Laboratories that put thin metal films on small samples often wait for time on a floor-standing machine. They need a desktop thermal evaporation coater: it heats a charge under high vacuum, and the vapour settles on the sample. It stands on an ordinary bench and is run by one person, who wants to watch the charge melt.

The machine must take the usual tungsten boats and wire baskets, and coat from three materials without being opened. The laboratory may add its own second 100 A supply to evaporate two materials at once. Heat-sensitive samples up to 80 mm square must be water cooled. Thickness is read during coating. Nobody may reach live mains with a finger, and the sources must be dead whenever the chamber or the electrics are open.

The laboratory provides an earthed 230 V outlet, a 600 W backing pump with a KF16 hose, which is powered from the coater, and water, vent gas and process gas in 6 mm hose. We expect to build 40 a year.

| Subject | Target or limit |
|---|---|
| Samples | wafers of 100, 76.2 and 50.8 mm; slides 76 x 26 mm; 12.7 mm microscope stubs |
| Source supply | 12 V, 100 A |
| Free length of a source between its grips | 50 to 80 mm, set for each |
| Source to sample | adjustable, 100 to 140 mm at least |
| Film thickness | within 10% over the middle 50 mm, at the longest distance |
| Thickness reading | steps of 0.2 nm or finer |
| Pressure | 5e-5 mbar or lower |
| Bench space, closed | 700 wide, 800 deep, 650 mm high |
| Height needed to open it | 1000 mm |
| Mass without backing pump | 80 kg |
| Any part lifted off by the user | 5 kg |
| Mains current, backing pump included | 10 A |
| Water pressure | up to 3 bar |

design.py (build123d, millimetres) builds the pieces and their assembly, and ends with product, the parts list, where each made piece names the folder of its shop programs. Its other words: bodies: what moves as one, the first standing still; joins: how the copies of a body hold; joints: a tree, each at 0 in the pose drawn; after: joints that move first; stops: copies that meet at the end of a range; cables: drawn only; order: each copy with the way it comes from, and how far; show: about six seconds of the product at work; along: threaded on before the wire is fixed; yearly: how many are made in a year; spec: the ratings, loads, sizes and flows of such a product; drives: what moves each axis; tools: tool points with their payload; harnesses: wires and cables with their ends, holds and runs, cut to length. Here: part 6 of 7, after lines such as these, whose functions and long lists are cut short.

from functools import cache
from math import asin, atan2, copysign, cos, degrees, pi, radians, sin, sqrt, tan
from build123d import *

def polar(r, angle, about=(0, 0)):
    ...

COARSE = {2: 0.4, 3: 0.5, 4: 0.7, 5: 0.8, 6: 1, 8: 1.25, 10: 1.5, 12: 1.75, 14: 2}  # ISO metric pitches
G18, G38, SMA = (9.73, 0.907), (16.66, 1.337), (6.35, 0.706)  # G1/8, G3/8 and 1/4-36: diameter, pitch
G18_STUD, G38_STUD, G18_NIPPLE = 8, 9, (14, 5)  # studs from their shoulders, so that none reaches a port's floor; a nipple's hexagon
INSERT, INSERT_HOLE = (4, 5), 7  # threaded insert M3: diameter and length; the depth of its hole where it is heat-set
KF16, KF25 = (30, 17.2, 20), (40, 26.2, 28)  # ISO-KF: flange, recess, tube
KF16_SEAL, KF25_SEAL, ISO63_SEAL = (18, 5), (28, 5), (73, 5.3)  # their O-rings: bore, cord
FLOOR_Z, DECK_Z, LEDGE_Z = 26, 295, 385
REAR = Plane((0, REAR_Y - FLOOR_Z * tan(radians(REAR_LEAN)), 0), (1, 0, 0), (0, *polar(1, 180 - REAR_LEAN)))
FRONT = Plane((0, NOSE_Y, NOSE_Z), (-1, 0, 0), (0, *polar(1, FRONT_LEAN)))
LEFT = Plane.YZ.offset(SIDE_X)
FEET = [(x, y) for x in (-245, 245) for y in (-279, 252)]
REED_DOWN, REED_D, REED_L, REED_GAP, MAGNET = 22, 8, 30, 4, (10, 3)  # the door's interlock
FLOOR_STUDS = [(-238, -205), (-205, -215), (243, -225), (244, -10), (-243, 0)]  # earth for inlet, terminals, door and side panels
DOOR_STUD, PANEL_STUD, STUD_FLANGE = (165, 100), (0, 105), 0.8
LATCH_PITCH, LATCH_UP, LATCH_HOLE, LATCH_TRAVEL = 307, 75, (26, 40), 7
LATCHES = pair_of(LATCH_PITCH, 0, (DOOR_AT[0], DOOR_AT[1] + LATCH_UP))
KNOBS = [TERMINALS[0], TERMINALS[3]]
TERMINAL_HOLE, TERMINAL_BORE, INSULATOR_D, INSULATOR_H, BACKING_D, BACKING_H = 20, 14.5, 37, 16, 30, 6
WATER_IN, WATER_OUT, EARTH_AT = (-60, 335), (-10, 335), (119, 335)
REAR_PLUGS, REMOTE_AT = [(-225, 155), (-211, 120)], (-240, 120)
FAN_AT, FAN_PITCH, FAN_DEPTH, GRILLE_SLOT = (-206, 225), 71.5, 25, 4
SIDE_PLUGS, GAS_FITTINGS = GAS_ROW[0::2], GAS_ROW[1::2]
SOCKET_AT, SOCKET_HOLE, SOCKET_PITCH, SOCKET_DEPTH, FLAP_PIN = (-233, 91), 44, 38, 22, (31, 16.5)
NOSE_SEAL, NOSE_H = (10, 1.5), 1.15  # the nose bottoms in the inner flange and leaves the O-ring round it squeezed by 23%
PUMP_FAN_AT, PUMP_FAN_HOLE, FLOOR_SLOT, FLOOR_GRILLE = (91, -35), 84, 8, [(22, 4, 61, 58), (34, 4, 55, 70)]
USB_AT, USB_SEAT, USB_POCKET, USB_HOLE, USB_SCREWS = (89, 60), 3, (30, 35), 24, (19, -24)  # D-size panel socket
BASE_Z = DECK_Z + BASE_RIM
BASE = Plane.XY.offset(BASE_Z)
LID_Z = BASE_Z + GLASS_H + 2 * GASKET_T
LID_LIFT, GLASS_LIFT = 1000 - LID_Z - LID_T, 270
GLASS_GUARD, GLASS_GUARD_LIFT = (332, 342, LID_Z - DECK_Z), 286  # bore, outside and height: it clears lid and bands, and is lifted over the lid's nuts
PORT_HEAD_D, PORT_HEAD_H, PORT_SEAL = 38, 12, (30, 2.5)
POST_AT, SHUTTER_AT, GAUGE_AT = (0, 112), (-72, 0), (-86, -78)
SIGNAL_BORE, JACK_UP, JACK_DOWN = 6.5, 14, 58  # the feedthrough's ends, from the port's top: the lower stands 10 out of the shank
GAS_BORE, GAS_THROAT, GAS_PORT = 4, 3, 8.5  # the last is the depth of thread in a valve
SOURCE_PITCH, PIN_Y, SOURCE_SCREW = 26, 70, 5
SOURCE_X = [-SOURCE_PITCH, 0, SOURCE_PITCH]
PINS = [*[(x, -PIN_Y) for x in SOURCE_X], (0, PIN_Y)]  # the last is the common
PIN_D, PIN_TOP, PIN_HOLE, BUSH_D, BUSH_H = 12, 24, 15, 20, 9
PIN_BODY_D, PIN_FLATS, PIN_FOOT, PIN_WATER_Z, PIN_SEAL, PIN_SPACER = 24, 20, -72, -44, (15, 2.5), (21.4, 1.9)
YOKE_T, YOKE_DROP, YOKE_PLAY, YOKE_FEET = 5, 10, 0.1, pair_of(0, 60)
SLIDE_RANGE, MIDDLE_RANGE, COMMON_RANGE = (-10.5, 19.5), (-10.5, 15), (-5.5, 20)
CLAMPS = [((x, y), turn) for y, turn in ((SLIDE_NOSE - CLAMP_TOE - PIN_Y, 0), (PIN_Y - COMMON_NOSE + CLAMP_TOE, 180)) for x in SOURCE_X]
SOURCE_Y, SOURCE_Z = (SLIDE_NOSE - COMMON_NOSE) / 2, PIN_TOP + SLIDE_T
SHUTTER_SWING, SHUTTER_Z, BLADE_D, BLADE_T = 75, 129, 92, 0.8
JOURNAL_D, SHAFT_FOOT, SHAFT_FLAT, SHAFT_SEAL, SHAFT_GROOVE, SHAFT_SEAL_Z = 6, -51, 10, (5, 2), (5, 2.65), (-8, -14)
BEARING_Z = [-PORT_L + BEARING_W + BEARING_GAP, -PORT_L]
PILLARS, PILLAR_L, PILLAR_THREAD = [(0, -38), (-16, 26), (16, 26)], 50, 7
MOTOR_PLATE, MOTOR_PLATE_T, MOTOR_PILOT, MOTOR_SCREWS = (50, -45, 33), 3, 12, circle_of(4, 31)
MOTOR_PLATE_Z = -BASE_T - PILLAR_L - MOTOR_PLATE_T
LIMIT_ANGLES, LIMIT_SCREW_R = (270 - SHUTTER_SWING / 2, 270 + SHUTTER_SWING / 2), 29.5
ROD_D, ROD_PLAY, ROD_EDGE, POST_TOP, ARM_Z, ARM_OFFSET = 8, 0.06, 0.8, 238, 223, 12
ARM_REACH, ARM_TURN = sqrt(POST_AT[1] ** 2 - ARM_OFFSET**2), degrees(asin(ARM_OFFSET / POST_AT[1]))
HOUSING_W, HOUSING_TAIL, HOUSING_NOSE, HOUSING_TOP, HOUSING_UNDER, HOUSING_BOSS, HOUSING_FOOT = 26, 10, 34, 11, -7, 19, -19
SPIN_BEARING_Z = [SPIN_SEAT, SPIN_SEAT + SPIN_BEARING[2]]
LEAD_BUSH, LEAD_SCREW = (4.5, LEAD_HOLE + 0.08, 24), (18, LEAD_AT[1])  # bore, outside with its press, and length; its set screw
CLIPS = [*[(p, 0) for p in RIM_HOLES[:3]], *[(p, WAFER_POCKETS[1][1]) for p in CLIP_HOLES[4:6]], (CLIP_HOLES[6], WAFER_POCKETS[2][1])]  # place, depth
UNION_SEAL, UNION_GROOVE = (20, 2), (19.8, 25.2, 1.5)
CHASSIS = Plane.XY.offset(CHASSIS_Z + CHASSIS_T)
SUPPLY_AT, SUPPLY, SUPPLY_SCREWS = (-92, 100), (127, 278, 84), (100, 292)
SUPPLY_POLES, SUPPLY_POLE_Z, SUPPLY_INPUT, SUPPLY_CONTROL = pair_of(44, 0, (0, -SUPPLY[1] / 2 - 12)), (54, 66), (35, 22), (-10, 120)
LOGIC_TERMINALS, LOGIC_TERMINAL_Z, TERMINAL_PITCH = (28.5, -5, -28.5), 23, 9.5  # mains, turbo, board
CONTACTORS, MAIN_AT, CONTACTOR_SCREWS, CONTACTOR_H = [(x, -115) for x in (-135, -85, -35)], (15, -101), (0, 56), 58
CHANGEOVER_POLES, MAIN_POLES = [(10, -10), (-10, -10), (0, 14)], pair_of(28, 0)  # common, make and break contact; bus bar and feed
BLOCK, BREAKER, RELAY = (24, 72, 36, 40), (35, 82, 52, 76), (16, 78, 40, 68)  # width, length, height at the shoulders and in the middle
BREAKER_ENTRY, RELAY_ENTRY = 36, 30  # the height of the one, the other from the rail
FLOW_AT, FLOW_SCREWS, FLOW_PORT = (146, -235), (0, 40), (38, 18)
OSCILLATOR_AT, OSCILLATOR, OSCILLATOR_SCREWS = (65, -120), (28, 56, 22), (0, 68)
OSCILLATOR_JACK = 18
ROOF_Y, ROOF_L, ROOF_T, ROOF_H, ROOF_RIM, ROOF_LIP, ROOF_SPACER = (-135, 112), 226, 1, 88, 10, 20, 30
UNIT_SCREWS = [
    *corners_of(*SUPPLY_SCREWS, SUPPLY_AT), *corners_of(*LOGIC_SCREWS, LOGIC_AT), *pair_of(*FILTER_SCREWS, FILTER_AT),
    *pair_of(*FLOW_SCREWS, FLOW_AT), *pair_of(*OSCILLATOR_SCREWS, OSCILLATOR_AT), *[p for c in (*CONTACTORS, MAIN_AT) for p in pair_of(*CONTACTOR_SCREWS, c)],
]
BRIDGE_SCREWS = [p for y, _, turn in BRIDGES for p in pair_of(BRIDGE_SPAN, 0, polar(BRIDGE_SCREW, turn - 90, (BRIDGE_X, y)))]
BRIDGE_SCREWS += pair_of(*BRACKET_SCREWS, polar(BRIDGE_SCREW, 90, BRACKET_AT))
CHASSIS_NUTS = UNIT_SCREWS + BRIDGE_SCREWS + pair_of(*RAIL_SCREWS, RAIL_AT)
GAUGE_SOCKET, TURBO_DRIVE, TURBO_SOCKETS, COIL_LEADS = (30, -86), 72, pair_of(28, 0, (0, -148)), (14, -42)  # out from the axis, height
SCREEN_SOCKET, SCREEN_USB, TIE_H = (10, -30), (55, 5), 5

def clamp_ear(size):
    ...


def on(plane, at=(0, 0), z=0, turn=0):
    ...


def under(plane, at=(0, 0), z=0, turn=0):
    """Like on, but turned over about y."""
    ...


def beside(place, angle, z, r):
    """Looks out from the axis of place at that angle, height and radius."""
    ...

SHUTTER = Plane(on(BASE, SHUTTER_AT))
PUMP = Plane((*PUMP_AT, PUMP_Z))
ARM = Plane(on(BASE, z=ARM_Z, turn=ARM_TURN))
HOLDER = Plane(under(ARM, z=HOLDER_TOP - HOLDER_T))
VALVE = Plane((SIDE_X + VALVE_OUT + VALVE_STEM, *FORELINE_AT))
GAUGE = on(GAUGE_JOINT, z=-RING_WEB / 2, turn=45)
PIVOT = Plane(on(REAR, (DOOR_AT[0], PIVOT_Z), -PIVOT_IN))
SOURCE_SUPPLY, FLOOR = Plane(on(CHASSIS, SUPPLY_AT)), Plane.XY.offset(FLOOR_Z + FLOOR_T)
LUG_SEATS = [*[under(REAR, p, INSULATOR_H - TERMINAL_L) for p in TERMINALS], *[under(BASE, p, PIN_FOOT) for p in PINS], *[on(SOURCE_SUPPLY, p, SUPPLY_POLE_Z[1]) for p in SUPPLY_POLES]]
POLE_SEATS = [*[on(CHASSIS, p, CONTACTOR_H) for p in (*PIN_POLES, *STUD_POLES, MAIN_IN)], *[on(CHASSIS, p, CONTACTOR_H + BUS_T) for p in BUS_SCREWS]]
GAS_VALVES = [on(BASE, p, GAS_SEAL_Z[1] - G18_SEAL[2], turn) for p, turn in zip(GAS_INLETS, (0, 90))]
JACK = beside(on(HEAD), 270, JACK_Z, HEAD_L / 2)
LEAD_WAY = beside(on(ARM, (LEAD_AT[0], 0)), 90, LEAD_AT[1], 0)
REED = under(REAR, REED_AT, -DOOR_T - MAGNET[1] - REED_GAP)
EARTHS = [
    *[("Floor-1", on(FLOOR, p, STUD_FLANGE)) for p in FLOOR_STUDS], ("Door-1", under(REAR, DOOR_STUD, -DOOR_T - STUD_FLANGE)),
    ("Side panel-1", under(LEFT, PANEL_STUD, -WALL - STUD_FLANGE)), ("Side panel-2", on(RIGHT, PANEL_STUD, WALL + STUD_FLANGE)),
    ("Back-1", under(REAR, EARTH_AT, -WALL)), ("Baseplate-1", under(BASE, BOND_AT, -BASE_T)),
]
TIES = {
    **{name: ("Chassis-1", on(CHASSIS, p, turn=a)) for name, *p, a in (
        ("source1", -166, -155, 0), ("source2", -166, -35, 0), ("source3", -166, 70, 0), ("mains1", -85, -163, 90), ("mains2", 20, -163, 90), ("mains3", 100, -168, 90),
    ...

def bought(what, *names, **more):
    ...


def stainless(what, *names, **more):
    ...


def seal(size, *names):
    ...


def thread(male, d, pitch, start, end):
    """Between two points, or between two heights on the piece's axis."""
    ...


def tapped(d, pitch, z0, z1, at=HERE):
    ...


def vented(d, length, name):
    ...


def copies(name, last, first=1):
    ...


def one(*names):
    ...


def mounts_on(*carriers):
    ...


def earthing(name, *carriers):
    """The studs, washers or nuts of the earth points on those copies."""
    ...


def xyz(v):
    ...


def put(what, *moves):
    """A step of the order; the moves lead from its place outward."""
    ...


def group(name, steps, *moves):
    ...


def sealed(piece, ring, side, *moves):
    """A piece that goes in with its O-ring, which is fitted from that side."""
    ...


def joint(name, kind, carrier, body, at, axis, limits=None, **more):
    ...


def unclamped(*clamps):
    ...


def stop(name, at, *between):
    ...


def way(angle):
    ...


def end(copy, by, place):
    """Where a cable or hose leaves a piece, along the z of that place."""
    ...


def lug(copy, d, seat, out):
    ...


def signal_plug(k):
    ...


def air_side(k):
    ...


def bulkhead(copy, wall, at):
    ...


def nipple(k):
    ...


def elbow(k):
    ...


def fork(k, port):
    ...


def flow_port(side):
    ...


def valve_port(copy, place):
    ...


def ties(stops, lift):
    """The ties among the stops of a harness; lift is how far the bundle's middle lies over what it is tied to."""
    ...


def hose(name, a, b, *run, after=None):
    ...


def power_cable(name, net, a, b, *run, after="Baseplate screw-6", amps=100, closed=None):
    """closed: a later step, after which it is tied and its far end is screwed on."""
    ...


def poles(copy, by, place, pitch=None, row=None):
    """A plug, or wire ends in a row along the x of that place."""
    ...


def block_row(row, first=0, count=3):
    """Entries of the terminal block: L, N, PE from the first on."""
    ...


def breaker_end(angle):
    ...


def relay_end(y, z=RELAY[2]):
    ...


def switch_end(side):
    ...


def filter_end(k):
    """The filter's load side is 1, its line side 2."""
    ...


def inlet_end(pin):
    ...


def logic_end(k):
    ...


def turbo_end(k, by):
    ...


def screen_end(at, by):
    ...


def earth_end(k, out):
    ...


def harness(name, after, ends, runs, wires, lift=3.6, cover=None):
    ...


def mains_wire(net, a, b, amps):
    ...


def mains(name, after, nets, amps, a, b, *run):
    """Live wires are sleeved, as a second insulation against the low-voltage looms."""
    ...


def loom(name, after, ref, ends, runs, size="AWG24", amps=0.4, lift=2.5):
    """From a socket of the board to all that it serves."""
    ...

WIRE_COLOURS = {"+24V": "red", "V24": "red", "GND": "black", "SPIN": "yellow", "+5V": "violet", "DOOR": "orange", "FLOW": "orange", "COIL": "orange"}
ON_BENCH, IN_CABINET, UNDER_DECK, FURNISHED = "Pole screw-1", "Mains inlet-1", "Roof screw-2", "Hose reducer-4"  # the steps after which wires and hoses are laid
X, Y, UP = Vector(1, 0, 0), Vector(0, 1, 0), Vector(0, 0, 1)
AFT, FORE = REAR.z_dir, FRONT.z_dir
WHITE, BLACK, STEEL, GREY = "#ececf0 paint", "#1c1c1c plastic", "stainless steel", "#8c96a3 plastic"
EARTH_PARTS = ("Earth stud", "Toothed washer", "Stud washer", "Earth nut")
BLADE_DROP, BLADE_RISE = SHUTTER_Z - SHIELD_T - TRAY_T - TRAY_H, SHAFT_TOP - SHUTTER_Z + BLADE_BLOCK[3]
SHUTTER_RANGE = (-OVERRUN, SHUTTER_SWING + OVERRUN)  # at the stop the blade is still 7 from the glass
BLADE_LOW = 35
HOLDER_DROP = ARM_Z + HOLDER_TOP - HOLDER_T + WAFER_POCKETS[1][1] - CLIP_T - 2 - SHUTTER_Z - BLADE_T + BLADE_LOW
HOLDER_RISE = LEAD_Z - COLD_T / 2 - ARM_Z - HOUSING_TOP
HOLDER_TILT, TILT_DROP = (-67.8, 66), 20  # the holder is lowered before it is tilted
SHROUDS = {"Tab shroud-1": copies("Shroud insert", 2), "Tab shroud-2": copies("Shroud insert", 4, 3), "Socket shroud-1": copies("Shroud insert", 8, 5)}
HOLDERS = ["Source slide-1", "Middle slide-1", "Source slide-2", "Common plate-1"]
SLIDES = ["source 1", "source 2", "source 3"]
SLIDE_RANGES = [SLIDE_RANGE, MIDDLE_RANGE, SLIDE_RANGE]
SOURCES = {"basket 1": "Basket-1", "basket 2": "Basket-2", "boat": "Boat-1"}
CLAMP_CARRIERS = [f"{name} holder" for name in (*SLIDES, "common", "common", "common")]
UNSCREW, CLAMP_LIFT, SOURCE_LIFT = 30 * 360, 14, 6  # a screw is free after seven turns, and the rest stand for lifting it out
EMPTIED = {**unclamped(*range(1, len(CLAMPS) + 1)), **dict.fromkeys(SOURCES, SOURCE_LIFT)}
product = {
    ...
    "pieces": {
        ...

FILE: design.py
        **bought("DC contactor 150 A, coil 24 V 6 W", "Main contactor", finish=BLACK, grams=250, threads=tapped(6, 1, CONTACTOR_H, CONTACTOR_H - 12, MAIN_POLES)),
        **bought("STANDOFF M3x10", "Board standoff", "Guard standoff"),
        **bought("INSERT M3x5", "Shroud insert"),
        **bought("STUD M4x8", "Stay stud"),
        **bought("CLINCH M3", "Panel nut"), **bought("CLINCH M4", "Chassis nut"),
        **stainless("worm-drive hose clip 13 mm, 290 to 310", "Rim band"),
        **bought("top-hat rail 35 x 7.5", "DIN rail", "Breaker rail", finish="zinc steel", material="steel"),
        **bought("rail terminal block L, N, PE, four push-in entries a pole, 2.5 mm2", "Terminal block", finish=GREY, material="PA6", grams=40),
        **bought("self-adhesive cable tie mount 19 x 19", "Tie mount", finish="white plastic", material="ABS"),
        **bought("self-adhesive rubber bumper 16 x 12", "Roof bumper", finish="black rubber", material="rubber"),
        **bought("weld stud M6 x 12, ISO 13918 PT", "Earth stud", finish="steel", material="mild steel S235", threads=[thread(True, 6, 1, STUD_FLANGE, 12)]),
        **bought("reed safety switch M8 x 30 with lead, 48 V 1 A", "Door switch", finish=STEEL, grams=10, threads=[thread(True, REED_D, 1.25, 0, REED_L)]),
        **bought("MAGNET 10x3", "Door magnet"),
        **bought("circuit breaker C10 with 30 mA residual current trip (RCBO), two poles", "Breaker", finish="white plastic", material="PA6", grams=220),
        **bought("rail relay 250 V 16 A with a fuse T6.3 A, coil 24 V", "Pump relay", finish="#2a62b0 plastic", material="PA6", grams=60),
        **bought("hermetic SMA feedthrough with long barrel and seal", "Coax feedthrough", finish="gold", material="brass", threads=[thread(True, *SMA, JACK_UP - JACK_DOWN, -JACK_DOWN)]),
        **bought("hermetic SMA feedthrough with long barrel and seal", "Feedthrough insulator", finish="white plastic", material="glass"),  # fused to pin and body
        **bought("hermetic SMA feedthrough with long barrel and seal", "Feedthrough pin", finish="gold", material="brass"),
        **bought("SMA screw-in jack", "Sensor jack", finish="gold", material="brass", threads=[thread(True, *SMA, 0, -6)]),
        **bought("finger contact for 14 mm crystals, in PTFE bush", "Crystal contact", finish="white plastic", material="PTFE"),
        **bought("monitor crystal 14 mm 6 MHz", "Crystal", finish="gold", material="quartz glass"),
        **stainless("centring ring KF16", "Hose ring"),
        **stainless("centring ring KF25", "Gauge ring"),
        **stainless("centring ring ISO 63", "Pump ring"),
        # A bonded seal is a steel ring with an FKM lip inside, drawn as one ring with the lip pressed flat
        **bought("bonded seal G3/8, 17.3 x 23.8 x 2, self-centring, FKM", "Valve seal", finish="brass", material="steel"),
        **stainless("bonded seal G1/8, 10.4 x 15.9 x 2, self-centring, FKM", "Gas seal"),
        # The adapter's thread presses this ring by 0.2, and has 0.7 to go; it is drawn at its free thickness
        **bought("sealing ring 17 x 21 x 1.5, carbon-filled PTFE", "Adapter seal", finish=BLACK, material="PTFE"),
        **stainless("hexagon nipple G1/8 with faced shoulders", "Gas nipple",
                    threads=[thread(True, *G18, 0, G18_STUD), thread(True, *G18, -G18_NIPPLE[1], -G18_NIPPLE[1] - G18_STUD)]),
        **{name: {"bought": f"half of a bolted clamp {what}", "finish": "aluminium", "material": "aluminium",
                  "threads": [thread(False, 4, 0.7, (-clamp_ear(size), 0.5, 0), (-clamp_ear(size), 6.5, 0))]}
           for name, what, size in (("Hose clamp", "KF16", KF16), ("Gauge clamp", "KF25", KF25))},
        **bought("wall claw ISO-K 63", "Claw", finish="zinc steel", material="steel"),
        **stainless("corrugated vacuum hose KF16 x 200", "Foreline hose", grams=90, flexible=True),
        **bought("full-range vacuum gauge KF25, 24 V 2 W, with set-point contact 1 A", "Vacuum gauge", finish=STEEL, grams=700),
        **bought("turbomolecular pump 90 l/s ISO-K 63 with motor and drive, 24 V 120 W", "Turbo case", finish="aluminium", grams=2800),
        **bought("turbomolecular pump 90 l/s ISO-K 63 with motor and drive, 24 V 120 W", "Turbo rotor", finish="aluminium", grams=300),
        **bought("solenoid vent valve, faced G1/8 port 7 deep or more and banjo port, normally shut, 24 V 3 W", "Vent valve", finish=STEEL, grams=140, threads=tapped(*G18, 0, -GAS_PORT)),
        **bought("proportional leak valve, faced G1/8 port 7 deep or more and banjo port, normally shut, 24 V 3 W", "Leak valve", finish=STEEL, grams=140, threads=tapped(*G18, 0, -GAS_PORT)),
        **bought("porous sintered bronze disc 10 x 2, 40 micron", "Inlet disc", finish="#c99a5c paint", material="sintered bronze"),
        **stainless("woven wire cloth 0.2 mm", "Cage mesh", grams=12),
        **bought("push-in swivel elbow G1/8 with face seal, for 6 mm hose", "Pin fitting", finish="nickel", material="brass", threads=[thread(True, *G18, 0, -5)]),
        **bought("plug-in Y fitting for 6 mm hose", "Hose fork", finish=BLACK, material="PBT-GF30"),
        **bought("push-in reducing union, 4 mm tube to 6 mm hose", "Hose reducer", finish=BLACK, material="PBT-GF30"),
        **bought("tungsten boat 0.2 x 7 x 90", "Boat", finish="#77787c paint", material="tungsten"),
        **bought("tungsten basket, wire 0.8 x 90", "Basket", finish="#77787c paint", material="tungsten"),
        **bought("BEARING 686", "Bearing outer ring", "Bearing inner ring"),
        **bought("stainless ball bearing MR106, 6 x 10 x 2.5, open, vacuum greased", "Stem bearing outer ring", "Stem bearing inner ring", finish=STEEL, material="stainless steel 420"),
        **{name: {"bought": f"hexagon spacer M4 x {length}, male and female", "finish": "nickel", "material": "brass",
                  "threads": [thread(True, 4, 0.7, 0, 7), *tapped(4, 0.7, -length, PILLAR_THREAD - length)]}
           for name, length in (("Pillar", PILLAR_L), ("Yoke pillar", YOKE_DROP), ("Roof spacer", ROOF_SPACER))},
        **bought("DC gear motor 37 mm, 24 V 5 W, 15 rpm", "Shutter motor case", finish="zinc steel", grams=190, threads=tapped(3, 0.5, 0, -6, MOTOR_SCREWS)),
        **bought("DC gear motor 37 mm, 24 V 5 W, 15 rpm", "Shutter motor shaft", finish="steel", grams=7),
        **bought("DC gear motor N20, 12 V 1 W, 20 rpm, vacuum greased", "Holder motor case", finish="nickel", grams=10),
        **bought("DC gear motor N20, 12 V 1 W, 20 rpm, vacuum greased", "Holder motor shaft", finish="steel", grams=1),
        **bought("slotted light barrier 24 V, with lead", "Limit sensor", finish=BLACK, material="PC", grams=3),
        **seal(PORT_SEAL, "Port seal"), **seal(PIN_SEAL, "Pin seal"), **seal(SHAFT_SEAL, "Shaft seal"), **seal(NOSE_SEAL, "Bulkhead seal"),
        **seal(UNION_SEAL, "Union seal"), **seal(KF16_SEAL, "Hose seal"), **seal(KF25_SEAL, "Gauge seal"), **seal(ISO63_SEAL, "Pump seal"),
        **vented(3, 6, "Shield screw"), **vented(3, 8, "Tray screw"), **vented(SOURCE_SCREW, 16, "Slide screw"),
        **stainless("ISO4762 M2x3", "Clip screw"),
        **stainless("ISO4762 M2x6", "Long clip screw"),
        **stainless("ISO4762 M3x6", "Limit screw", "Blade screw", "Plate clip screw"),
        **stainless("ISO4762 M3x8", "Shutter motor screw"),
        **stainless("ISO4762 M4x6", "Unit screw", "Rail screw", "Guard roof screw", "Roof screw"),
        **stainless("ISO4762 M4x8", "Screen screw", "Baseplate screw", "Pillar screw", "Bridge screw"),
        **stainless("ISO4762 M4x10", "Yoke screw"),
        **stainless("ISO4762 M4x12", "Gauge clamp screw", "Hose clamp screw"),
        **stainless("ISO4762 M5x10", "Chassis screw", "Clamp screw"),
        **stainless("ISO4762 M6x10", "Bond screw"),
        # The cables' lugs, 3 thick and 4 on the return, are not drawn under these three kinds of screw, which are longer by that much
        **stainless("ISO4762 M6x12", "Pole screw"), **stainless("ISO4762 M8x16", "Lug screw"), **stainless("ISO4762 M8x20", "Supply screw"),
        **stainless("ISO4762 M6x16", "Earth screw"),
        **stainless("ISO4762 M8x35", "Claw screw"),
        **stainless("ISO7045 M3x6", "Panel screw", "Trim screw", "Board screw", "Guard screw"),
        **stainless("ISO7045 M3x8", "Shroud screw"),
        **bought("ISO7045 M3x12", "Socket screw", finish="blackened steel"),
        **stainless("ISO7045 M3x35", "Fan screw"),
        **stainless("ISO10642 M2x5", "Mesh screw"),
        **bought("ISO10642 M3x10", "Inlet screw", finish="blackened steel"),
        **bought("ISO10642 M3x12", "USB screw", finish="blackened steel"),
        **stainless("ISO4026 M3x4", "Stem set screw", "Bush set screw"),
        **stainless("ISO4026 M3x6", "Baffle set screw"),
        **stainless("ISO4026 M4x6", "Coupling screw", "Blade set screw"),
        **stainless("ISO4026 M4x8", "Arm set screw", "Lid stud"),
        **stainless("ISO4026 M5x12", "Post set screw"),
        **stainless("ISO4026 M6x6", "Block set screw"),
        **stainless("ISO2338 3x10", "Stay dowel"), **stainless("ISO2338 4x12", "Stop pin"),
        **bought("knurled press-in insert M3 x 5", "Trim insert", finish="brass", material="brass", threads=tapped(3, 0.5, 0, INSERT[1])),
        **bought("TAPPING 2.9x9.5", "Fascia screw"),
        **stainless("ISO10511 M3", "Fan nut"),
        **stainless("ISO4032 M4", "Stay nut"),
        **stainless("ISO4032 M6", "Earth nut"),
        **stainless("ISO4032 M8", "Knob nut"),
        **stainless("DIN1587 M4", "Lid nut"),
        **stainless("ISO4035 M8", "Switch nut"),
        **stainless("ISO4035 M10", "Foot nut"),
        **stainless("ISO4035 M12", "Pin nut"),
        **stainless("ISO4035 M14", "Terminal nut"),
        **stainless("ISO7089 M3", "Fan washer"),
        **stainless("ISO7089 M6", "Stud washer"),
        **stainless("conical washer 6.4 x 14 x 1.5, DIN 6796", "Pole washer"),
        **stainless("conical washer 8.4 x 18 x 2, DIN 6796", "Lug washer"),
        **stainless("conical safety washer 13 x 18 x 1.1", "Pin spring washer"),
        **stainless("small washer 13 x 20 x 2, ISO 7092", "Pin washer"),
        **stainless("toothed lock washer 6.4 x 11, DIN 6798", "Toothed washer"),
        **stainless("large washer 6.4 x 18 x 1.6", "Earth washer"),
    },
    "bodies": {
        "frame": one("Floor"),
        "shutter": [*one("Shutter shaft", "Bearing spacer", "Shutter coupling", "Shutter motor shaft"),
                    *[c for name in ("Shaft seal", "Bearing inner ring", "Coupling screw") for c in copies(name, 2)]],
        "shutter blade": [*one("Blade block", "Blade set screw", "Shutter blade"), *copies("Blade screw", 2)],
        "post block": ["Post block-1", *copies("Block set screw", 2)],
        "holder arm": [*one("Holder arm", "Arm set screw", "Motor housing", "Lead bush", "Bush set screw", "Holder motor case"), *copies("Stem bearing outer ring", 2)],
        "sample holder": [*one("Holder motor shaft", "Holder stem", "Holder pin", "Sample holder", "Long clip screw"), *copies("Stem set screw", 2), *copies("Stem bearing inner ring", 2),
                          *copies("Sample clip", len(CLIPS)), *copies("Clip screw", len(CLIPS))],
        **{f"{name} holder": [holder] for name, holder in zip(SLIDES, HOLDERS)},
        "common holder": one("Common plate"),
        **{f"{name.lower()} {k}": [f"{name}-{k}"] for name in ("Source clamp", "Clamp screw") for k in range(1, len(CLAMPS) + 1)},
        **{name: [source] for name, source in SOURCES.items()},
        "glass": ["Glass cylinder-1", *copies("Rim gasket", 2), *copies("Rim band", 2)],
        "lid": ["Lid-1", *copies("Lid stud", 4), *copies("Lid nut", 4)],
        "glass guard": one("Glass guard"),
        "door": [*one("Door", "Door magnet", "Left stay", "Right stay"), *copies("Latch case", 2), *copies("Stay stud", 4), *copies("Stay nut", 4),
                 *[c for name in EARTH_PARTS for c in earthing(name, "Door-1")]],
        **{f"latch slide {k}": [f"Latch slide-{k}"] for k in (1, 2)},
        **{f"terminal knob {k}": [f"Terminal knob-{k}", f"Knob nut-{k}"] for k in (1, 2)},
        "socket flap": one("Socket flap"),
        "valve handle": one("Valve handle", "Valve handle screw"),
        "fan rotor": one("Fan rotor"),
        "pump fan rotor": ["Fan rotor-2"],
        "turbo rotor": one("Turbo rotor"),
    },
    "joins": [
        # TIG seams, dressed flush; frames, ribs and the door stop are spot-welded
        *[[wall, sheet, "weld"] for wall in one("Left wall", "Right wall") for sheet in one("Floor", "Back", "Deck")],
        *[[c, "Floor-1", "weld"] for c in [*one("Back", "Deck"), *copies("Foot boss", 4), *copies("Chassis boss", 6)]],
        *[[c, "Back-1", "weld"] for c in [*one("Deck", "Door stop"), *copies("Hinge lug", 2), *copies("Latch keeper", 2)]],
        *[[c, "Deck-1", "weld"] for c in copies("Deck rib", 2)],
        ["Panel frame-1", "Left wall-1", "weld"], ["Panel frame-2", "Right wall-1", "weld"],
        *[[c, "Door-1", "snap"] for c in copies("Latch case", 2)],
        ["Mains switch-1", "Right wall-1", "snap"],
        *[[c, "DIN rail-1", "snap"] for c in one("Terminal block", "Pump relay")], ["Breaker-1", "Breaker rail-1", "snap"],
        *[[f"Earth stud-{k}", sheet, "weld"] for k, (sheet, _) in enumerate(EARTHS[:-2], 1)],  # by capacitor discharge
        *[[f"Tie mount-{k}", carrier, "glue"] for k, (carrier, _) in enumerate(TIES.values(), 1)],
        ["Door magnet-1", "Door-1", "glue"], ["Door pad-1", "Door stop-1", "glue"],
        *[[c, "Source supply-1", "glue"] for c in copies("Roof bumper", 2)],
        ["Socket grommet-1", "Socket shroud-1", "snap"], *[[c, "Drip roof-1", "snap"] for c in copies("Roof grommet", 2)],
        # Thread locker, where a turning load or a hanging hose would work a thread loose
        *[pair for k in (1, 2) for pair in ([f"Pivot screw-{k}", f"Hinge lug-{k}", "glue"], [f"Coupling screw-{k}", "Shutter coupling-1", "glue"])],
        *[["Valve body-1", c, "glue"] for c in one("Foreline bulkhead", "Flange adapter")], ["Inner flange-1", "Foreline bulkhead-1", "glue"],
        *[[c, "Lid-1", "glue"] for c in copies("Lid stud", 4)],
        # Inserts hold by their knurl, and clinch parts by the sheet that flows into their groove; both are drawn at the size of the hole
        *[[c, trim, "press"] for k, trim in enumerate(one("Left trim", "Right trim"), 1) for c in copies("Trim insert", 4 * k, 4 * k - 3)],
        *[[c, "Chassis-1", "press"] for c in copies("Board standoff", 6) + copies("Chassis nut", len(CHASSIS_NUTS))],
        *[[c, "Door-1", "press"] for c in copies("Stay stud", 4)],
        *[[c, f"Panel frame-{k}", "press"] for k in (1, 2) for c in copies("Panel nut", 5 * k, 5 * k - 4)],
        *[[c, "Wire bridge-1", "press"] for c in copies("Guard standoff", 4)],
        *[[c, shroud, "press"] for shroud, inserts in SHROUDS.items() for c in inserts],
        # The collets of push-in fittings grip the stems in them
        ["Hose fork-1", "Water inlet-1", "press"], ["Hose fork-2", "Pin fitting-7", "press"], *[[f"Hose reducer-{k}", f"Hose nipple-{k}", "press"] for k in (1, 2, 3, 4)],
        *[[c, "Shutter port-1", "press"] for c in copies("Bearing outer ring", 2)],
        *[[c, "Holder stem-1", "press"] for c in copies("Stem bearing inner ring", 2)], ["Holder motor case-1", "Motor housing-1", "rests"],
        *[[f"Inlet disc-{k}", f"Gas inlet-{k}", "press"] for k in (1, 2)],
        ["Screen glass-1", "Touch screen-1", "glue"],
        ["Pump cage-1", "Baseplate-1", "rests"],
        ["Crystal contact-1", "Sensor head-1", "press"], ["Lead bush-1", "Motor housing-1", "press"], ["Post washer-1", "Post-1", "press"],
        ["Stop pin-1", "Motor plate-1", "press"],
        ["Plate stay-1", "Water plug-2", "weld"],
        *[[tube, c, "solder"] for tube in one("Sensor feed tube", "Sensor return tube") for c in ("Water plug-1", "Sensor head-1")],
        *[[tube, c, "solder"] for tube in one("Plate feed tube", "Plate return tube") for c in ("Water plug-2", "Cold plate-1")],
        ["Head plug-1", "Sensor head-1", "solder"], ["Holder pin-1", "Sample holder-1", "solder"], ["Cold plate cover-1", "Cold plate-1", "braze"],
        ["Plate stay-1", "Cold plate-1", "solder"], *[["Stay dowel-1", c, "solder"] for c in one("Plate stay", "Cold plate")],
        *[[nipple, tube, "solder"] for nipple, tube in zip(copies("Hose nipple", 4), one("Sensor feed tube", "Sensor return tube", "Plate feed tube", "Plate return tube"))],
        *[pair for k in (1, 2) for pair in ([f"Rim band-{k}", f"Rim gasket-{k}", "clamp"], [f"Rim gasket-{k}", "Glass cylinder-1", "clamp"])],
    ],

    "joints": [
        # The feet are levelled, the holder swings about its post and lifts off it, and sensor and cold plate swing in their unions. Swung 50 degrees outward,
        # the crystal sees the sources past a holder that is lowered by 45; below that a layer is ended by time. These settings are left as drawn
        joint("shutter", "hinge", "frame", "shutter", on(SHUTTER, z=BEARING_Z[0]), UP, SHUTTER_RANGE),
        joint("blade height", "slide", "shutter", "shutter blade", on(SHUTTER, z=SHUTTER_Z), UP, (-BLADE_DROP, BLADE_RISE), comes_out=True,
              after={"holder height": HOLDER_RISE}, holds_by=one("Blade set screw", "Shutter shaft")),
        joint("holder height", "slide", "frame", "post block", on(BASE, POST_AT, ARM_Z), UP, (-HOLDER_DROP, HOLDER_RISE),
              after={"blade height": -BLADE_LOW}, holds_by=["Block set screw-1", "Post-1"]),
        joint("holder tilt", "hinge", "post block", "holder arm", on(ARM, (0, ARM_REACH)), ARM.y_dir, HOLDER_TILT,
              after={"holder height": -TILT_DROP}, holds_by=["Block set screw-2", "Holder arm-1"]),
        joint("sample rotation", "hinge", "holder arm", "sample holder", on(ARM, z=SPIN_BEARING_Z[1]), UP),
        *[joint(name, "slide", "frame", f"{name} holder", on(BASE, pin, PIN_TOP), Y, travel, after={**EMPTIED, "common": COMMON_RANGE[0]}, holds_by=[screw, holder])
          for name, pin, travel, screw, holder in zip(SLIDES, PINS, SLIDE_RANGES, copies("Slide screw", 3), HOLDERS)],
        joint("common", "slide", "frame", "common holder", on(BASE, PINS[3], PIN_TOP), -Y, COMMON_RANGE,
              after={**EMPTIED, **dict.fromkeys(SLIDES, SLIDE_RANGE[0])}, holds_by=["Slide screw-4", "Common plate-1"]),
        # A clamp has no setting: its screw draws it down on its stop, and it lifts off once that is out
        *[j for k, (carrier, (p, _)) in enumerate(zip(CLAMP_CARRIERS, CLAMPS), 1) for j in (
            joint(f"clamp screw {k}", "screw", carrier, f"clamp screw {k}", on(BASE, p, SOURCE_Z), UP, (0, UNSCREW), pitch=COARSE[SOURCE_SCREW], comes_out=True),
            joint(f"clamp {k}", "slide", carrier, f"source clamp {k}", on(BASE, p, SOURCE_Z), UP, (0, CLAMP_LIFT), comes_out=True,
                  after={f"clamp screw {k}": UNSCREW}, holds_by=[f"Clamp screw-{k}", f"Source clamp-{k}"]))],
        *[joint(name, "slide", "common holder", name, on(BASE, (x, SOURCE_Y), SOURCE_Z), UP, (0, SOURCE_LIFT), comes_out=True, after=unclamped(k, k + 3))
          for k, (name, x) in enumerate(zip(SOURCES, SOURCE_X), 1)],
        joint("glass guard", "slide", "frame", "glass guard", (0, 0, DECK_Z), UP, (0, GLASS_GUARD_LIFT), loose=True),
        joint("lid", "slide", "frame", "lid", (0, 0, LID_Z), UP, (0, LID_LIFT), loose=True),
        joint("glass", "slide", "frame", "glass", (0, 0, BASE_Z), UP, (0, GLASS_LIFT), loose=True, after={"lid": LID_LIFT}),
        joint("door", "hinge", "frame", "door", PIVOT.origin, X, (0, 90), after={"latch 1": LATCH_TRAVEL, "latch 2": LATCH_TRAVEL}, holds_by="hand"),
        *[joint(f"latch {k}", "slide", "door", f"latch slide {k}", on(REAR, p, -6), -REAR.y_dir, (0, LATCH_TRAVEL), holds_by=[f"Latch case-{k}", f"Latch slide-{k}"])
          for k, p in enumerate(LATCHES, 1)],
        *[joint(f"knob {k}", "screw", "frame", f"terminal knob {k}", on(REAR, p, INSULATOR_H), AFT, (0, 11 * 360), pitch=1.25, comes_out=True) for k, p in enumerate(KNOBS, 1)],
        joint("flap", "hinge", "frame", "socket flap", on(LEFT, (SOCKET_AT[0], SOCKET_AT[1] + FLAP_PIN[0]), FLAP_PIN[1]), -Y, (0, 90), holds_by="hand"),
        joint("foreline valve", "hinge", "frame", "valve handle", VALVE.origin, UP, (0, 90), holds_by=one("Valve body", "Valve handle")),
        joint("fan", "hinge", "frame", "fan rotor", on(LEFT, FAN_AT, -12), X),
        joint("pump fan", "hinge", "frame", "pump fan rotor", on(FLOOR, PUMP_FAN_AT, FAN_DEPTH - 10), UP),
        joint("turbo", "hinge", "frame", "turbo rotor", on(PUMP, z=-120), UP),
    ],
    "stops": [
        *[stop("shutter", at, *one("Shutter coupling", "Stop pin")) for at in SHUTTER_RANGE],
        # Blade and holder are set by hand and have no stops of their own: their travel ends at what they meet
        stop("blade height", -BLADE_DROP, *one("Shutter blade", "Divider")),
        stop("holder height", -HOLDER_DROP, "Clip screw-4", "Shutter blade-1"), stop("holder height", HOLDER_RISE, *one("Motor housing", "Cold plate")),
        *[stop("holder tilt", at, "Sample holder-1", c) for at, c in zip(HOLDER_TILT, one("Cold plate", "Plate stay"))],
        *[stop(name, at, holder, screw) for name, travel, holder, screw in zip(SLIDES, SLIDE_RANGES, HOLDERS, copies("Slide screw", 3)) for at in travel],
        *[stop("common", at, "Common plate-1", "Slide screw-4") for at in COMMON_RANGE],
        *[stop(f"clamp {k}", 0, f"Source clamp-{k}", HOLDERS[min(k, len(HOLDERS)) - 1]) for k in range(1, len(CLAMPS) + 1)],
        *[stop(name, 0, source, "Common plate-1") for name, source in SOURCES.items()],
        stop("door", 0, *one("Door", "Door pad")), *[stop("door", 90, stay, "Back-1") for stay in one("Left stay", "Right stay")],
        *[stop(f"latch {k}", at, f"Latch slide-{k}", f"Latch case-{k}") for k in (1, 2) for at in (0, LATCH_TRAVEL)],
        *[stop("flap", at, *one("Socket flap", "Pump socket")) for at in (0, 90)],
        *[stop("foreline valve", at, *one("Valve handle", "Valve body")) for at in (0, 90)],
    ],
    "drives": [
        {"joint": "shutter", "by": one("Shutter motor case", "Shutter motor shaft"), "rated": 0.8, "peak": 2.0, "speed": 90, "brake": False},
        {"joint": "sample rotation", "by": one("Holder motor case", "Holder motor shaft"), "rated": 0.1, "peak": 0.25, "speed": 120, "brake": False},
        {"joint": "turbo", "by": one("Turbo case", "Turbo rotor"), "rated": 0.012, "peak": 0.02, "speed": 72000 * 6, "brake": False},
        *[{"joint": name, "by": [f"Fan frame-{k}", f"Fan rotor-{k}"], "rated": 0.003, "peak": 0.006, "speed": 3000 * 6, "brake": False} for k, name in enumerate(("fan", "pump fan"), 1)],
    ],
    "tools": [{"on": "Sample holder-1", "at": xyz(HOLDER.origin), "payload_kg": 0.1}],
    "harnesses": [
        # In a run, a number is the free length to the next hold, and a point is where the fitter leads it
        power_cable("Feed", "+12V", lug("Source supply-1", 8, LUG_SEATS[9], X), lug("Main contactor-1", 6, POLE_SEATS[6], way(115)), 102, after=ON_BENCH),
        power_cable("Source 1", "S1", lug("Contactor-1", 6, POLE_SEATS[0], way(280)), lug("Current pin-1", 8, LUG_SEATS[4], way(244)), 103, "pin1", 145),
        power_cable("Source 2", "S2", lug("Contactor-2", 6, POLE_SEATS[1], way(280)), lug("Current pin-2", 8, LUG_SEATS[5], way(244)), 103, "pin2", 130),
        power_cable("Source 3", "S3", lug("Contactor-3", 6, POLE_SEATS[2], way(280)), lug("Current pin-3", 8, LUG_SEATS[6], way(296)), 103, "pin3", 130),
        # Both lugs go under the minus pole's screw before the drip roof is slid in; the return is then led round its lip
        power_cable("Return", "0V", lug("Source supply-1", 8, LUG_SEATS[8], -X), lug("Current pin-4", 8, LUG_SEATS[7], -X),
                    235, [-160, -52, 103], [-205, -42, 100], [-230, -8, 128], "return1", 185, [-85, 38, 178], [-45, 60, 220], amps=200, closed=UNDER_DECK),
        power_cable("Terminal 1", "S1", lug("Contactor-1", 6, POLE_SEATS[3], way(280)), lug("Terminal stud-3", 8, LUG_SEATS[2], X), 100, "stud1", 175),
        power_cable("Terminal 2", "S2", lug("Contactor-2", 6, POLE_SEATS[4], way(280)), lug("Terminal stud-2", 8, LUG_SEATS[1], X), 100, "stud2", 120, "stud4", 130),
        power_cable("Terminal 3", "S3", lug("Contactor-3", 6, POLE_SEATS[5], way(280)), lug("Terminal stud-1", 8, LUG_SEATS[0], X), 100, "stud3", 150, "stud5", 160),
        power_cable("Common terminal", "0V", lug("Source supply-1", 8, LUG_SEATS[8], way(220)), lug("Terminal stud-4", 8, LUG_SEATS[3], X), 140, "common1", 138, [-170, -225, 162], [-180, -262, 183]),
        mains("Inlet wires", IN_CABINET, "L0 N0", 9.9, inlet_end(0), switch_end(-1), 125, [-228, -256, 83], [-215, -236, 83], [-192, -205, 85], [-206, -185, 85]),
        mains("Switch wires", IN_CABINET, "L1 N1", 9.9, switch_end(1), breaker_end(270),
              145, [-206, -165, 85], [-184, -180, 85], [-178, -235, 80], "switch1", 105, [-118, -262, 68], [-96, -250, 57]),
        mains("Breaker wires", ON_BENCH, "L2 N2", 9.9, breaker_end(90), filter_end(2), 85, [-80, -224, 181], [-74, -194, 181], "breaker1", 148, [5, -186, 174], [32, -200, 130]),
        harness("Rail loom", ON_BENCH, {"filter": filter_end(1), "block": block_row(0, 0, 2), "feed": block_row(1, 0, 1), "relay": relay_end(-RELAY_ENTRY)},
                [["filter", 122, [32, -250, 135], [14, -258, 170], "filter1", 52, "filter2", 42, "filter3", 110, [-130, -257, 160], [-134, -252, 115], "block"],
                 ["filter3", 118, [-134, -249, 162], [-138, -242, 115], "feed"], ["filter2", 108, [-40, -253, 158], [-35, -250, 115], "relay"]],
                [*[mains_wire(net, f"filter.{k}", f"block.{k}", 9.9) for k, net in enumerate("LN", 1)], mains_wire("L", "feed.1", "relay.1", 3.3)], cover="grey sleeve"),
        mains("Source mains", ON_BENCH, "L N PE", 6.3, block_row(3),
              poles("Source supply-1", "ferrule", beside(on(SOURCE_SUPPLY, (-SUPPLY[0] / 2 - 8, 0)), 270, SUPPLY_INPUT[1], -SUPPLY_INPUT[0]), TERMINAL_PITCH, UP),
              110, [-148, -190, 102], [-166, -185, 70], "source1", 125, "source2", 110, "source3", 65),
        harness("Mains loom", IN_CABINET,
                {"block": block_row(2), "return": block_row(1, 1, 2), "relay": relay_end(RELAY_ENTRY), "logic": logic_end(0),
                 "socket": {**poles("Pump socket-1", "ferrule", under(LEFT, SOCKET_AT, -SOCKET_DEPTH), 6), "after": "Pump socket-1"}},
                [["block", 105, [-120, -192, 102], [-108, -172, 65], "mains1", 110, "mains2", 85, "mains3", 75, "logic1", 90, "logic2", 65, "logic"],
                 ["return", 140, [-114, -234, 100], [-109, -205, 70], [-109, -174, 54], "mains1"], ["relay", 110, [-26, -180, 102], [-18, -166, 62], "mains2"],
                 ["mains3", 70, "socket1", 115, [184, -198, 56], [190, -222, 82], [204, -233, 91], [220, -233, 91], "socket"]],
                [*[mains_wire(net, f"block.{k}", f"logic.{k}", 0.8) for k, net in enumerate(("L", "N", "PE"), 1)],
                 mains_wire("L3", "relay.1", "socket.1", 3.3), mains_wire("N", "return.1", "socket.3", 3.3), mains_wire("PE", "return.2", "socket.2", 0)], 4.4, "grey sleeve"),
        mains("Inlet earth", IN_CABINET, "PE", 0, inlet_end(1), earth_end(1, -Y), 100, [-228, -256, 85], [-240, -243, 72], [-242, -242, 48]),
        mains("Block earth", IN_CABINET, "PE", 0, earth_end(2, -Y), block_row(0, 2, 1), 100, [-192, -244, 58], [-168, -258, 66], "earth1", 85, [-142, -256, 118]),
        mains("Baseplate earth", UNDER_DECK, "PE", 0, earth_end(9, -REAR.y_dir), earth_end(10, way(285)), 145, [119, -270, 295], "earth2", 125, [120, -160, 250], [114, -128, 274]),
        mains("Door earth", "Pivot screw-2", "PE", 0, earth_end(3, -Y), earth_end(6, X), 150, [234, -254, 44], [220, -268, 72], [208, -282, 106]),
        mains("Left panel earth", "@left panel", "PE", 0, earth_end(4, Y), earth_end(7, Y), 180, [246, 72, 70]),
        mains("Right panel earth", "@right panel", "PE", 0, earth_end(5, Y), earth_end(8, Y), 180, [-246, 72, 70]),
        harness("Turbo power", UNDER_DECK, {"a": logic_end(1), "b": turbo_end(0, "pluggable 5.08 2")},
                [["a", 100, [150, 4, 78], [163, 30, 86], "turbo1", 130, [150, 105, 105], [112, 98, 133], "b"]],
                [[net, f"a.{k}", f"b.{k}", f"1 mm2 {WIRE_COLOURS[net]}", 5] for k, net in enumerate(("+24V", "GND"), 1)], 2.5),
        loom("Board power", ON_BENCH, "J1", {"supply": logic_end(2)}, [["board", 70, [85, 100, 92], "power1", 100, [104, 4, 72], "supply"]], "AWG18", 2.5),
        loom("Chassis loom", ON_BENCH, "J2",
             {**{f"coil{k}": poles(f"Contactor-{k}", "lead", beside(on(CHASSIS, p), 90, 16, 21)) for k, p in enumerate(CONTACTORS, 1)},
              "main": poles("Main contactor-1", "lead", beside(on(CHASSIS, MAIN_AT), 90, 16, 21)),
              "relay": relay_end(0, RELAY[3]), "flow": poles("Flow switch-1", "lead", on(CHASSIS, FLOW_AT, 32))},
             [["board", 95, [11, 72, 84], [8, 52, 58], "coils1", 65, "coils2", 125, [30, -68, 54], [43, -100, 53], "coils3", 95, [24, -158, 80], "relay1", 85, [-22, -212, 136], "relay"],
              ["coils2", 90, "coils4", 95, [-115, -68, 58], "coil1"], ["coils4", 45, "coil2"], ["coils2", 85, [-16, -66, 60], "coil3"], ["coils2", 55, "main"],
              ["coils2", 120, [35, -75, 70], "flow1", 125, [106, -162, 78], "flow2", 90, [130, -226, 92], "flow"]], amps=0.75, lift=3.5),
        loom("Oscillator loom", ON_BENCH, "J9", {"oscillator": poles("Oscillator-1", "JST XH 3", on(CHASSIS, OSCILLATOR_AT, OSCILLATOR[2] + 2) * Pos(0, -OSCILLATOR_JACK))},
             [["board", 100, [37, 72, 84], [33, 48, 58], "quartz1", 70, "quartz2", 135, [44, -90, 70], [52, -125, 94], "oscillator"]], amps=0.05, lift=1.8),
        loom("Cabinet loom", UNDER_DECK, "J3",
             {"fan": poles("Fan frame-1", "lead", beside(on(LEFT, (FAN_AT[0], FAN_AT[1] + 25)), 0, -20, 40), 6), "reed": poles("Door switch-1", "lead", REED * Pos(Z=REED_L), 4)},
             [["board", 300, [100, 178, 140], [198, 145, 260], "fan1", 110, "fan2", 110, "fan3", 125, [203, -140, 262], [201, -162, 246], "reed1", 145, [195, -270, 285], "reed2", 85, "reed3",
               115, [55, -268, 272], [40, -240, 252], "reed"],
              ["fan3", 90, [225, -135, 265], "fan"]], lift=1.8),
        loom("Shutter loom", UNDER_DECK, "J4",
             {"motor": poles("Shutter motor case-1", "solder", under(SHUTTER, z=MOTOR_PLATE_Z - 60), 20),
              **{f"limit{k}": poles(f"Limit sensor-{k}", "lead", beside(on(SHUTTER), a, MOTOR_PLATE_Z + MOTOR_PLATE_T + 2, 33)) for k, a in enumerate(LIMIT_ANGLES, 1)}},
             [["board", 175, [-13, 122, 110], [-20, 126, 150], [-30, 102, 161], "shutter1", 90, [-58, 18, 147], "motor"],
              ["shutter1", 120, [-52, -5, 150], "limits1", 92, [-108, -46, 226], "limit1"], ["limits1", 92, [-37, -46, 226], "limit2"]]),
        loom("Gauge loom", UNDER_DECK, "J5",
             {"gauge": poles("Vacuum gauge-1", "pluggable 3.81 5", beside(GAUGE, 0, *GAUGE_SOCKET[::-1])),
              "leak": poles("Leak valve-1", "lead", beside(GAS_VALVES[1], 90, *COIL_LEADS[::-1])), "holder": air_side(2)},
             [["board", 120, [-14, 146, 125], [-32, 152, 140], "gauge1", 105, [-86, 138, 150], [-92, 110, 155], "gauge2", 115, [-112, 30, 140], "gauge3", 100, [-156, -66, 158], "gauge"],
              ["gauge1", 150, [-82, 140, 160], [-66, 100, 210], "holder"], ["gauge2", 135, [-112, 60, 175], [-130, 54, 225], "leak"]]),
        loom("Pump loom", UNDER_DECK, "J6",
             {"turbo": turbo_end(1, "pluggable 3.81 3"), "vent": poles("Vent valve-1", "lead", beside(GAS_VALVES[0], 90, *COIL_LEADS[::-1])),
              "blower": poles("Fan frame-2", "lead", beside(on(FLOOR, (PUMP_FAN_AT[0] - 21, PUMP_FAN_AT[1])), 90, 20, 40), 6)},
             [["board", 95, [64, 98, 110], "turbo"], ["board", 130, [60, 84, 130], "vent3", 95, [81, 106, 215], "vent"], ["board", 120, [60, 72, 86], [66, 40, 56], "blower"]]),
        loom("Screen loom", IN_CABINET, "J7", {"screen": screen_end(SCREEN_SOCKET, "pluggable 3.81 6")}, [["board", 125, [70, 225, 115], "screen"]]),
        loom("Supply loom", IN_CABINET, "J8",
             {"supply": poles("Source supply-1", "JST XH 6", on(SOURCE_SUPPLY, SUPPLY_CONTROL, SUPPLY[2] + 2)), "remote": poles("Remote insert-1", "solder", under(REAR, REMOTE_AT, -12), 3)},
             [["board", 115, [-15, 190, 125], [-32, 190, 140], "remote1", 95, "remote2", 150, [-185, 178, 105], "remote3", 145, "remote4", 100, "remote5",
               150, [-232, -128, 85], "remote6", 110, "remote"],
              ["remote1", 80, [-88, 208, 155], "supply"]], amps=0.02),
        {"name": "USB lead", "after": IN_CABINET, "ends": {"a": end("USB socket-1", "lead", under(FRONT, USB_AT, USB_SEAT - 24)), "b": screen_end(SCREEN_USB, "USB-A")},
         "holds": ties(["usb1"], 2), "runs": [["a", 100, "usb1", 100, "b"]], "cables": [{"kind": "USB cable", "d": 4, "from": "a", "to": "b", "amps": 0.5}]},
        {"name": "Oscillator lead", "after": UNDER_DECK,
         "ends": {"a": end("Oscillator-1", "SMA", on(CHASSIS, OSCILLATOR_AT, OSCILLATOR[2] + 8) * Pos(0, OSCILLATOR_JACK)), "b": air_side(1)},
         "runs": [["a", 170, [56, -104, 170], "b"]], "cables": [{"kind": "RG174 coax", "d": 2.8, "from": "a", "to": "b", "amps": 0.01}]},
        hose("Water to plate", fork(1, 1), nipple(3), 112, "water1", 255, [-115, -130, 230], [-130, -60, 185], [-116, -22, 172], after=FURNISHED),
        hose("Water to sensor", fork(1, 0), nipple(1), 100, "water2", 180, [-10, -160, 215], [4, -136, 168], after=FURNISHED),
        hose("Plate to pin 3", nipple(4), fork(2, 0), 260, [-105, -2, 166], [-45, -45, 156], [12, -78, 165], after=FURNISHED),
        hose("Sensor to pin 3", nipple(2), fork(2, 1), 160, [-14, -117, 178], [9, -108, 150], [33, -99, 173], after=FURNISHED),
        hose("Pin 3 to pin 1", elbow(3), elbow(1), 160, [0, -48, 180]),
        hose("Pin 1 to pin 2", elbow(5), elbow(6), 205, [-36, -97, 200], [-18, -88, 172], [4, -84, 200]),
        hose("Pin 2 to common", elbow(2), elbow(8), 145, [0, 0, 200]),
        hose("Common to flow switch", elbow(4), flow_port(-1), 165, [8, 82, 180], "water3", 292, [42, -75, 152], [60, -130, 122], [79, -190, 82]),
        hose("Water out", flow_port(1), bulkhead("Water outlet-1", REAR, WATER_OUT), 255, [208, -244, 80], [204, -248, 125], [182, -195, 205], "drain1", 120, "drain2", 130),
        hose("Vent gas", bulkhead("Gas fitting-1", LEFT, GAS_FITTINGS[0]), valve_port("Vent valve-1", GAS_VALVES[0]),
             225, [175, -200, 190], "vent1", 120, "vent2", 140, [155, 65, 272]),
        hose("Reactive gas", bulkhead("Gas fitting-2", LEFT, GAS_FITTINGS[1]), valve_port("Leak valve-1", GAS_VALVES[1]),
             195, [195, -140, 185], "gas1", 115, "gas2", 140, [172, 95, 283], "gas3", 140, "gas4", 145, [-75, 138, 268]),
        {"name": "Crystal lead", "after": "@cooler",
         "ends": {"port": signal_plug(1), "head": end("Sensor jack-1", "SMA", JACK * Pos(Z=10))},
         "holds": ties(["crystal1"], 1.5),
         "runs": [["port", 272, [55, -102, 378], [28, -124, 385], [-2, -132, 392], [-24, -118, 398], [-18, -95, 405], [12, -88, 420], [24, -105, 450], [19, -123, 478],
                   "crystal1", 76, [0, -133, 535], "head"]],
         "cables": [{"kind": "grey PTFE coax", "d": 1.8, "from": "port", "to": "head", "amps": 0.01}]},
        {"name": "Holder lead", "after": "@cooler",
         "ends": {"port": {**signal_plug(2), "exit": xyz(X), "fitted_in_place": True},
                  "motor": poles("Holder motor case-1", "lead", LEAD_WAY * Pos(Z=2.4), 1.8, UP)},
         "holds": {"bush": {"by": "Lead bush-1", "at": xyz(LEAD_WAY * Pos(Z=HOUSING_NOSE - LEAD_BUSH[2] / 2)), "along": xyz(ARM.y_dir)}},
         "runs": [{"via": ["port", 360, [-25, 90, 352], [14, 98, 350], [20, 116, 365], [4, 124, 400], [-9, 112, 425], [2, 103, 450], [26, 108, 475], [38, 90, 505],
                           [16, 70, 530], "bush"], "cover": "white spiral"}, ["bush", 21, "motor"]],
         "wires": [["M+", "port.1", "motor.1", "AWG20 PTFE white", 0.1], ["M-", "port.2", "motor.2", "AWG20 PTFE white", 0.1]]},
    ],
    "order": [
        # The cabinet is welded, then coated
        put("Floor-1"), put([*copies("Foot boss", 4), *copies("Chassis boss", 6), *earthing("Earth stud", "Floor-1")], UP * 30),
        *group("back", [put("Back-1"), put([*copies("Hinge lug", 2), *copies("Latch keeper", 2), "Door stop-1"], -AFT * 40, X * 550)], -Y * 150),
        *group("deck", [put("Deck-1"), put(copies("Deck rib", 2), -UP * 300)], Y * 600),
        *group("left wall", [put("Left wall-1"), put("Panel frame-1", -X * 20), put(copies("Panel nut", 5), -X * 20)], X * 40),
        *group("right wall", [put("Right wall-1"), put("Panel frame-2", X * 20), put(copies("Panel nut", 10, 6), X * 20)], -X * 40),
        *[put([f"Foot-{k}", f"Foot pad-{k}"], -UP * 40) for k in (1, 2, 3, 4)],
        *[put(f"Foot nut-{k}", UP * 60, -X * x / 2, -Y * 620) for k, (x, _) in enumerate(FEET, 1)],
        # Its walls are fitted out
        *[put(f"{name}-{k}", UP * 80, -X * x / 2, -Y * 360) for name in EARTH_PARTS[1:] for k, (x, _) in enumerate(FLOOR_STUDS, 1)],
        put(mounts_on("Floor"), UP * 100 + Y * 40, -X * 100), put(mounts_on("Deck"), -UP * 100, -Y * 480), put(mounts_on("Right wall"), X * 100, -Y * 200),
        *[put(mounts, out * 20, -UP * 110, -Y * 160) for mounts, out in ((mounts_on("Back")[:-1], Y), (mounts_on("Back")[-1:], -Y))],
        put("Door pad-1", AFT * 5, -UP * 10, AFT * 60), put("Door switch-1", AFT * 60), put("Switch nut-1", AFT * 60), put("Switch nut-2", -AFT * 30, -UP * 60, -Y * 120),
        put([*copies("Large plug", 2), *copies("Small plug", 3)], UP * 20),
        put([*copies("Large locknut", 2), *copies("Small locknut", 3)], -UP * 150, -Y * 110),
        put([*copies("Terminal insulator", 4), *copies("Wall plug", 2), *one("Water inlet", "Water outlet", "Earth washer", "Remote socket", "Remote insert")], AFT * 40),
        put([*copies("Terminal stud", 4), "Earth screw-1"], AFT * 60),
        put([*copies("Wall locknut", 2), "Remote nut-1"], -AFT * 40, X * 120, -Y * 120),
        *[put(c, -AFT * 40, -UP * 120, -Y * 120) for c in (copies("Water locknut", 2), *[earthing(name, "Back-1") for name in EARTH_PARTS[1:]])],
        put("Hose fork-1", -AFT * 20, -UP * 120, -Y * 120),
        *[put(copies(name, 4), -AFT * 40, -UP * 100, X * 120, -Y * 120) for name in ("Terminal backing", "Terminal nut", "Lug washer", "Lug screw")],
        put("Mains switch-1", -X * 30),
        put(copies("Wall plug", 4, 3), X * 20), *[put([f"Gas fitting-{k}", f"Gas collet-{k}"], X * 40) for k in (1, 2)],
        put(copies("Wall locknut", 6, 3), -X * 40, -Y * 200),
        put(one("Fan frame", "Fan rotor"), -Y * 30 - X, -X * 60, -Y * 200), put(copies("Fan screw", 4), X * 50),
        *[put(copies(name, 4), -X * 8, -UP * 30, -Y * 200) for name in ("Fan washer", "Fan nut")],
        put(["Fan frame-2", "Fan rotor-2"], UP * 60, -Y * 400), put(copies("Fan screw", 8, 5), -UP * 50),
        *[put(copies(name, 8, 5), UP * 40, -Y * 400) for name in ("Fan washer", "Fan nut")],
        put("Fascia-1", Vector(0, *polar(1, 29)) * 160), put(copies("Fascia screw", 6), -FORE * 30, -UP * 20, -Y * 650),
        put(one("Touch screen", "Screen glass"), FORE * 70), put(copies("Screen clamp", 2), -FORE * 40), put(copies("Screen screw", 4), -FORE * 20),
        put("USB socket-1", FORE * 50), put("USB frame-1", -FORE * 30, -Y * 650), put(copies("USB screw", 2), FORE * 30),
        # The chassis is built on the bench and slid in through the door's opening
        *group("chassis", [
            put("Chassis-1"), put(copies("Board standoff", 6) + copies("Chassis nut", len(CHASSIS_NUTS)), -UP * 20), put(mounts_on("Chassis"), UP * 20),
            put([*one("Source supply", "Logic supply", "Mains filter", "Flow switch", "Oscillator", "DIN rail", "Controller board", "Cable bridge", "Breaker bracket", "Main contactor"),
                 *copies("Filter header", 2), *copies("Contactor", 3)], UP * 100),
            *group("wire bridge", [put("Wire bridge-1"), put(copies("Guard standoff", 4), Y * 20)], UP * 170),
            put([*copies("Unit screw", len(UNIT_SCREWS)), *copies("Bridge screw", len(BRIDGE_SCREWS)), *copies("Rail screw", 2), *copies("Board screw", 6)], UP * 100),
            put("Breaker rail-1", -Y * 100), put(copies("Rail screw", 4, 3), -Y * 100), put("Breaker-1", -Y * 100),
            put([*one("Terminal block", "Pump relay"), *mounts_on("Oscillator", "Logic supply", "Source supply")], UP * 100),
            put(["Bus bar-1", *copies("Roof bumper", 2)], UP * 100), put(copies("Roof spacer", 2), -X * 30),
            put([*copies("Pole washer", len(POLE_SEATS)), *copies("Lug washer", 10, 9)], UP * 50),
            put([*copies("Pole screw", len(POLE_SEATS)), *copies("Supply screw", 2)], UP * 50),
        ], UP * 30, -Y * 620),
        put(copies("Chassis screw", 6), UP * 110, -Y * 620),
        # Each shroud is threaded on its wires before they are plugged
        put("Mains inlet-1", AFT * 40),
        *group("inlet shroud", [put("Tab shroud-1"), put(SHROUDS["Tab shroud-1"], AFT * 20)], -AFT * 26, UP * 60 + X * 10, Y * 200, -X * 100), put(copies("Inlet screw", 2), AFT * 60),
        *group("switch shroud", [put("Tab shroud-2"), put(SHROUDS["Tab shroud-2"], -X * 20)], X * 25, Y * 110, UP * 60, -X * 100), put(copies("Shroud screw", 2), -X * 40),
        *group("valve", [put("Foreline bulkhead-1"), put("Valve seal-1", X * 20), put(one("Valve body", "Valve handle", "Valve handle screw"), X * 40),
                         *sealed("Flange adapter-1", "Adapter seal-1", -X, X * 30)], X * 40),
        *[put(c, -X * 50, -Y * 200) for c in one("Bulkhead nut", "Bulkhead seal", "Inner flange")],
        # So is the baseplate, which is lowered through the deck
        *group("baseplate", [
            put("Baseplate-1"), put("Floor shield-1", UP * 20), put(copies("Shield screw", 2), UP * 20),
            *[step for k, port in enumerate([*one("Post port", "Shutter port"), *copies("Water port", 2), *copies("Signal port", 2)], 1)
              for step in (*sealed(port, f"Port seal-{k}", -UP, UP * 90), put(f"Port nut-{k}", -UP * 30))],
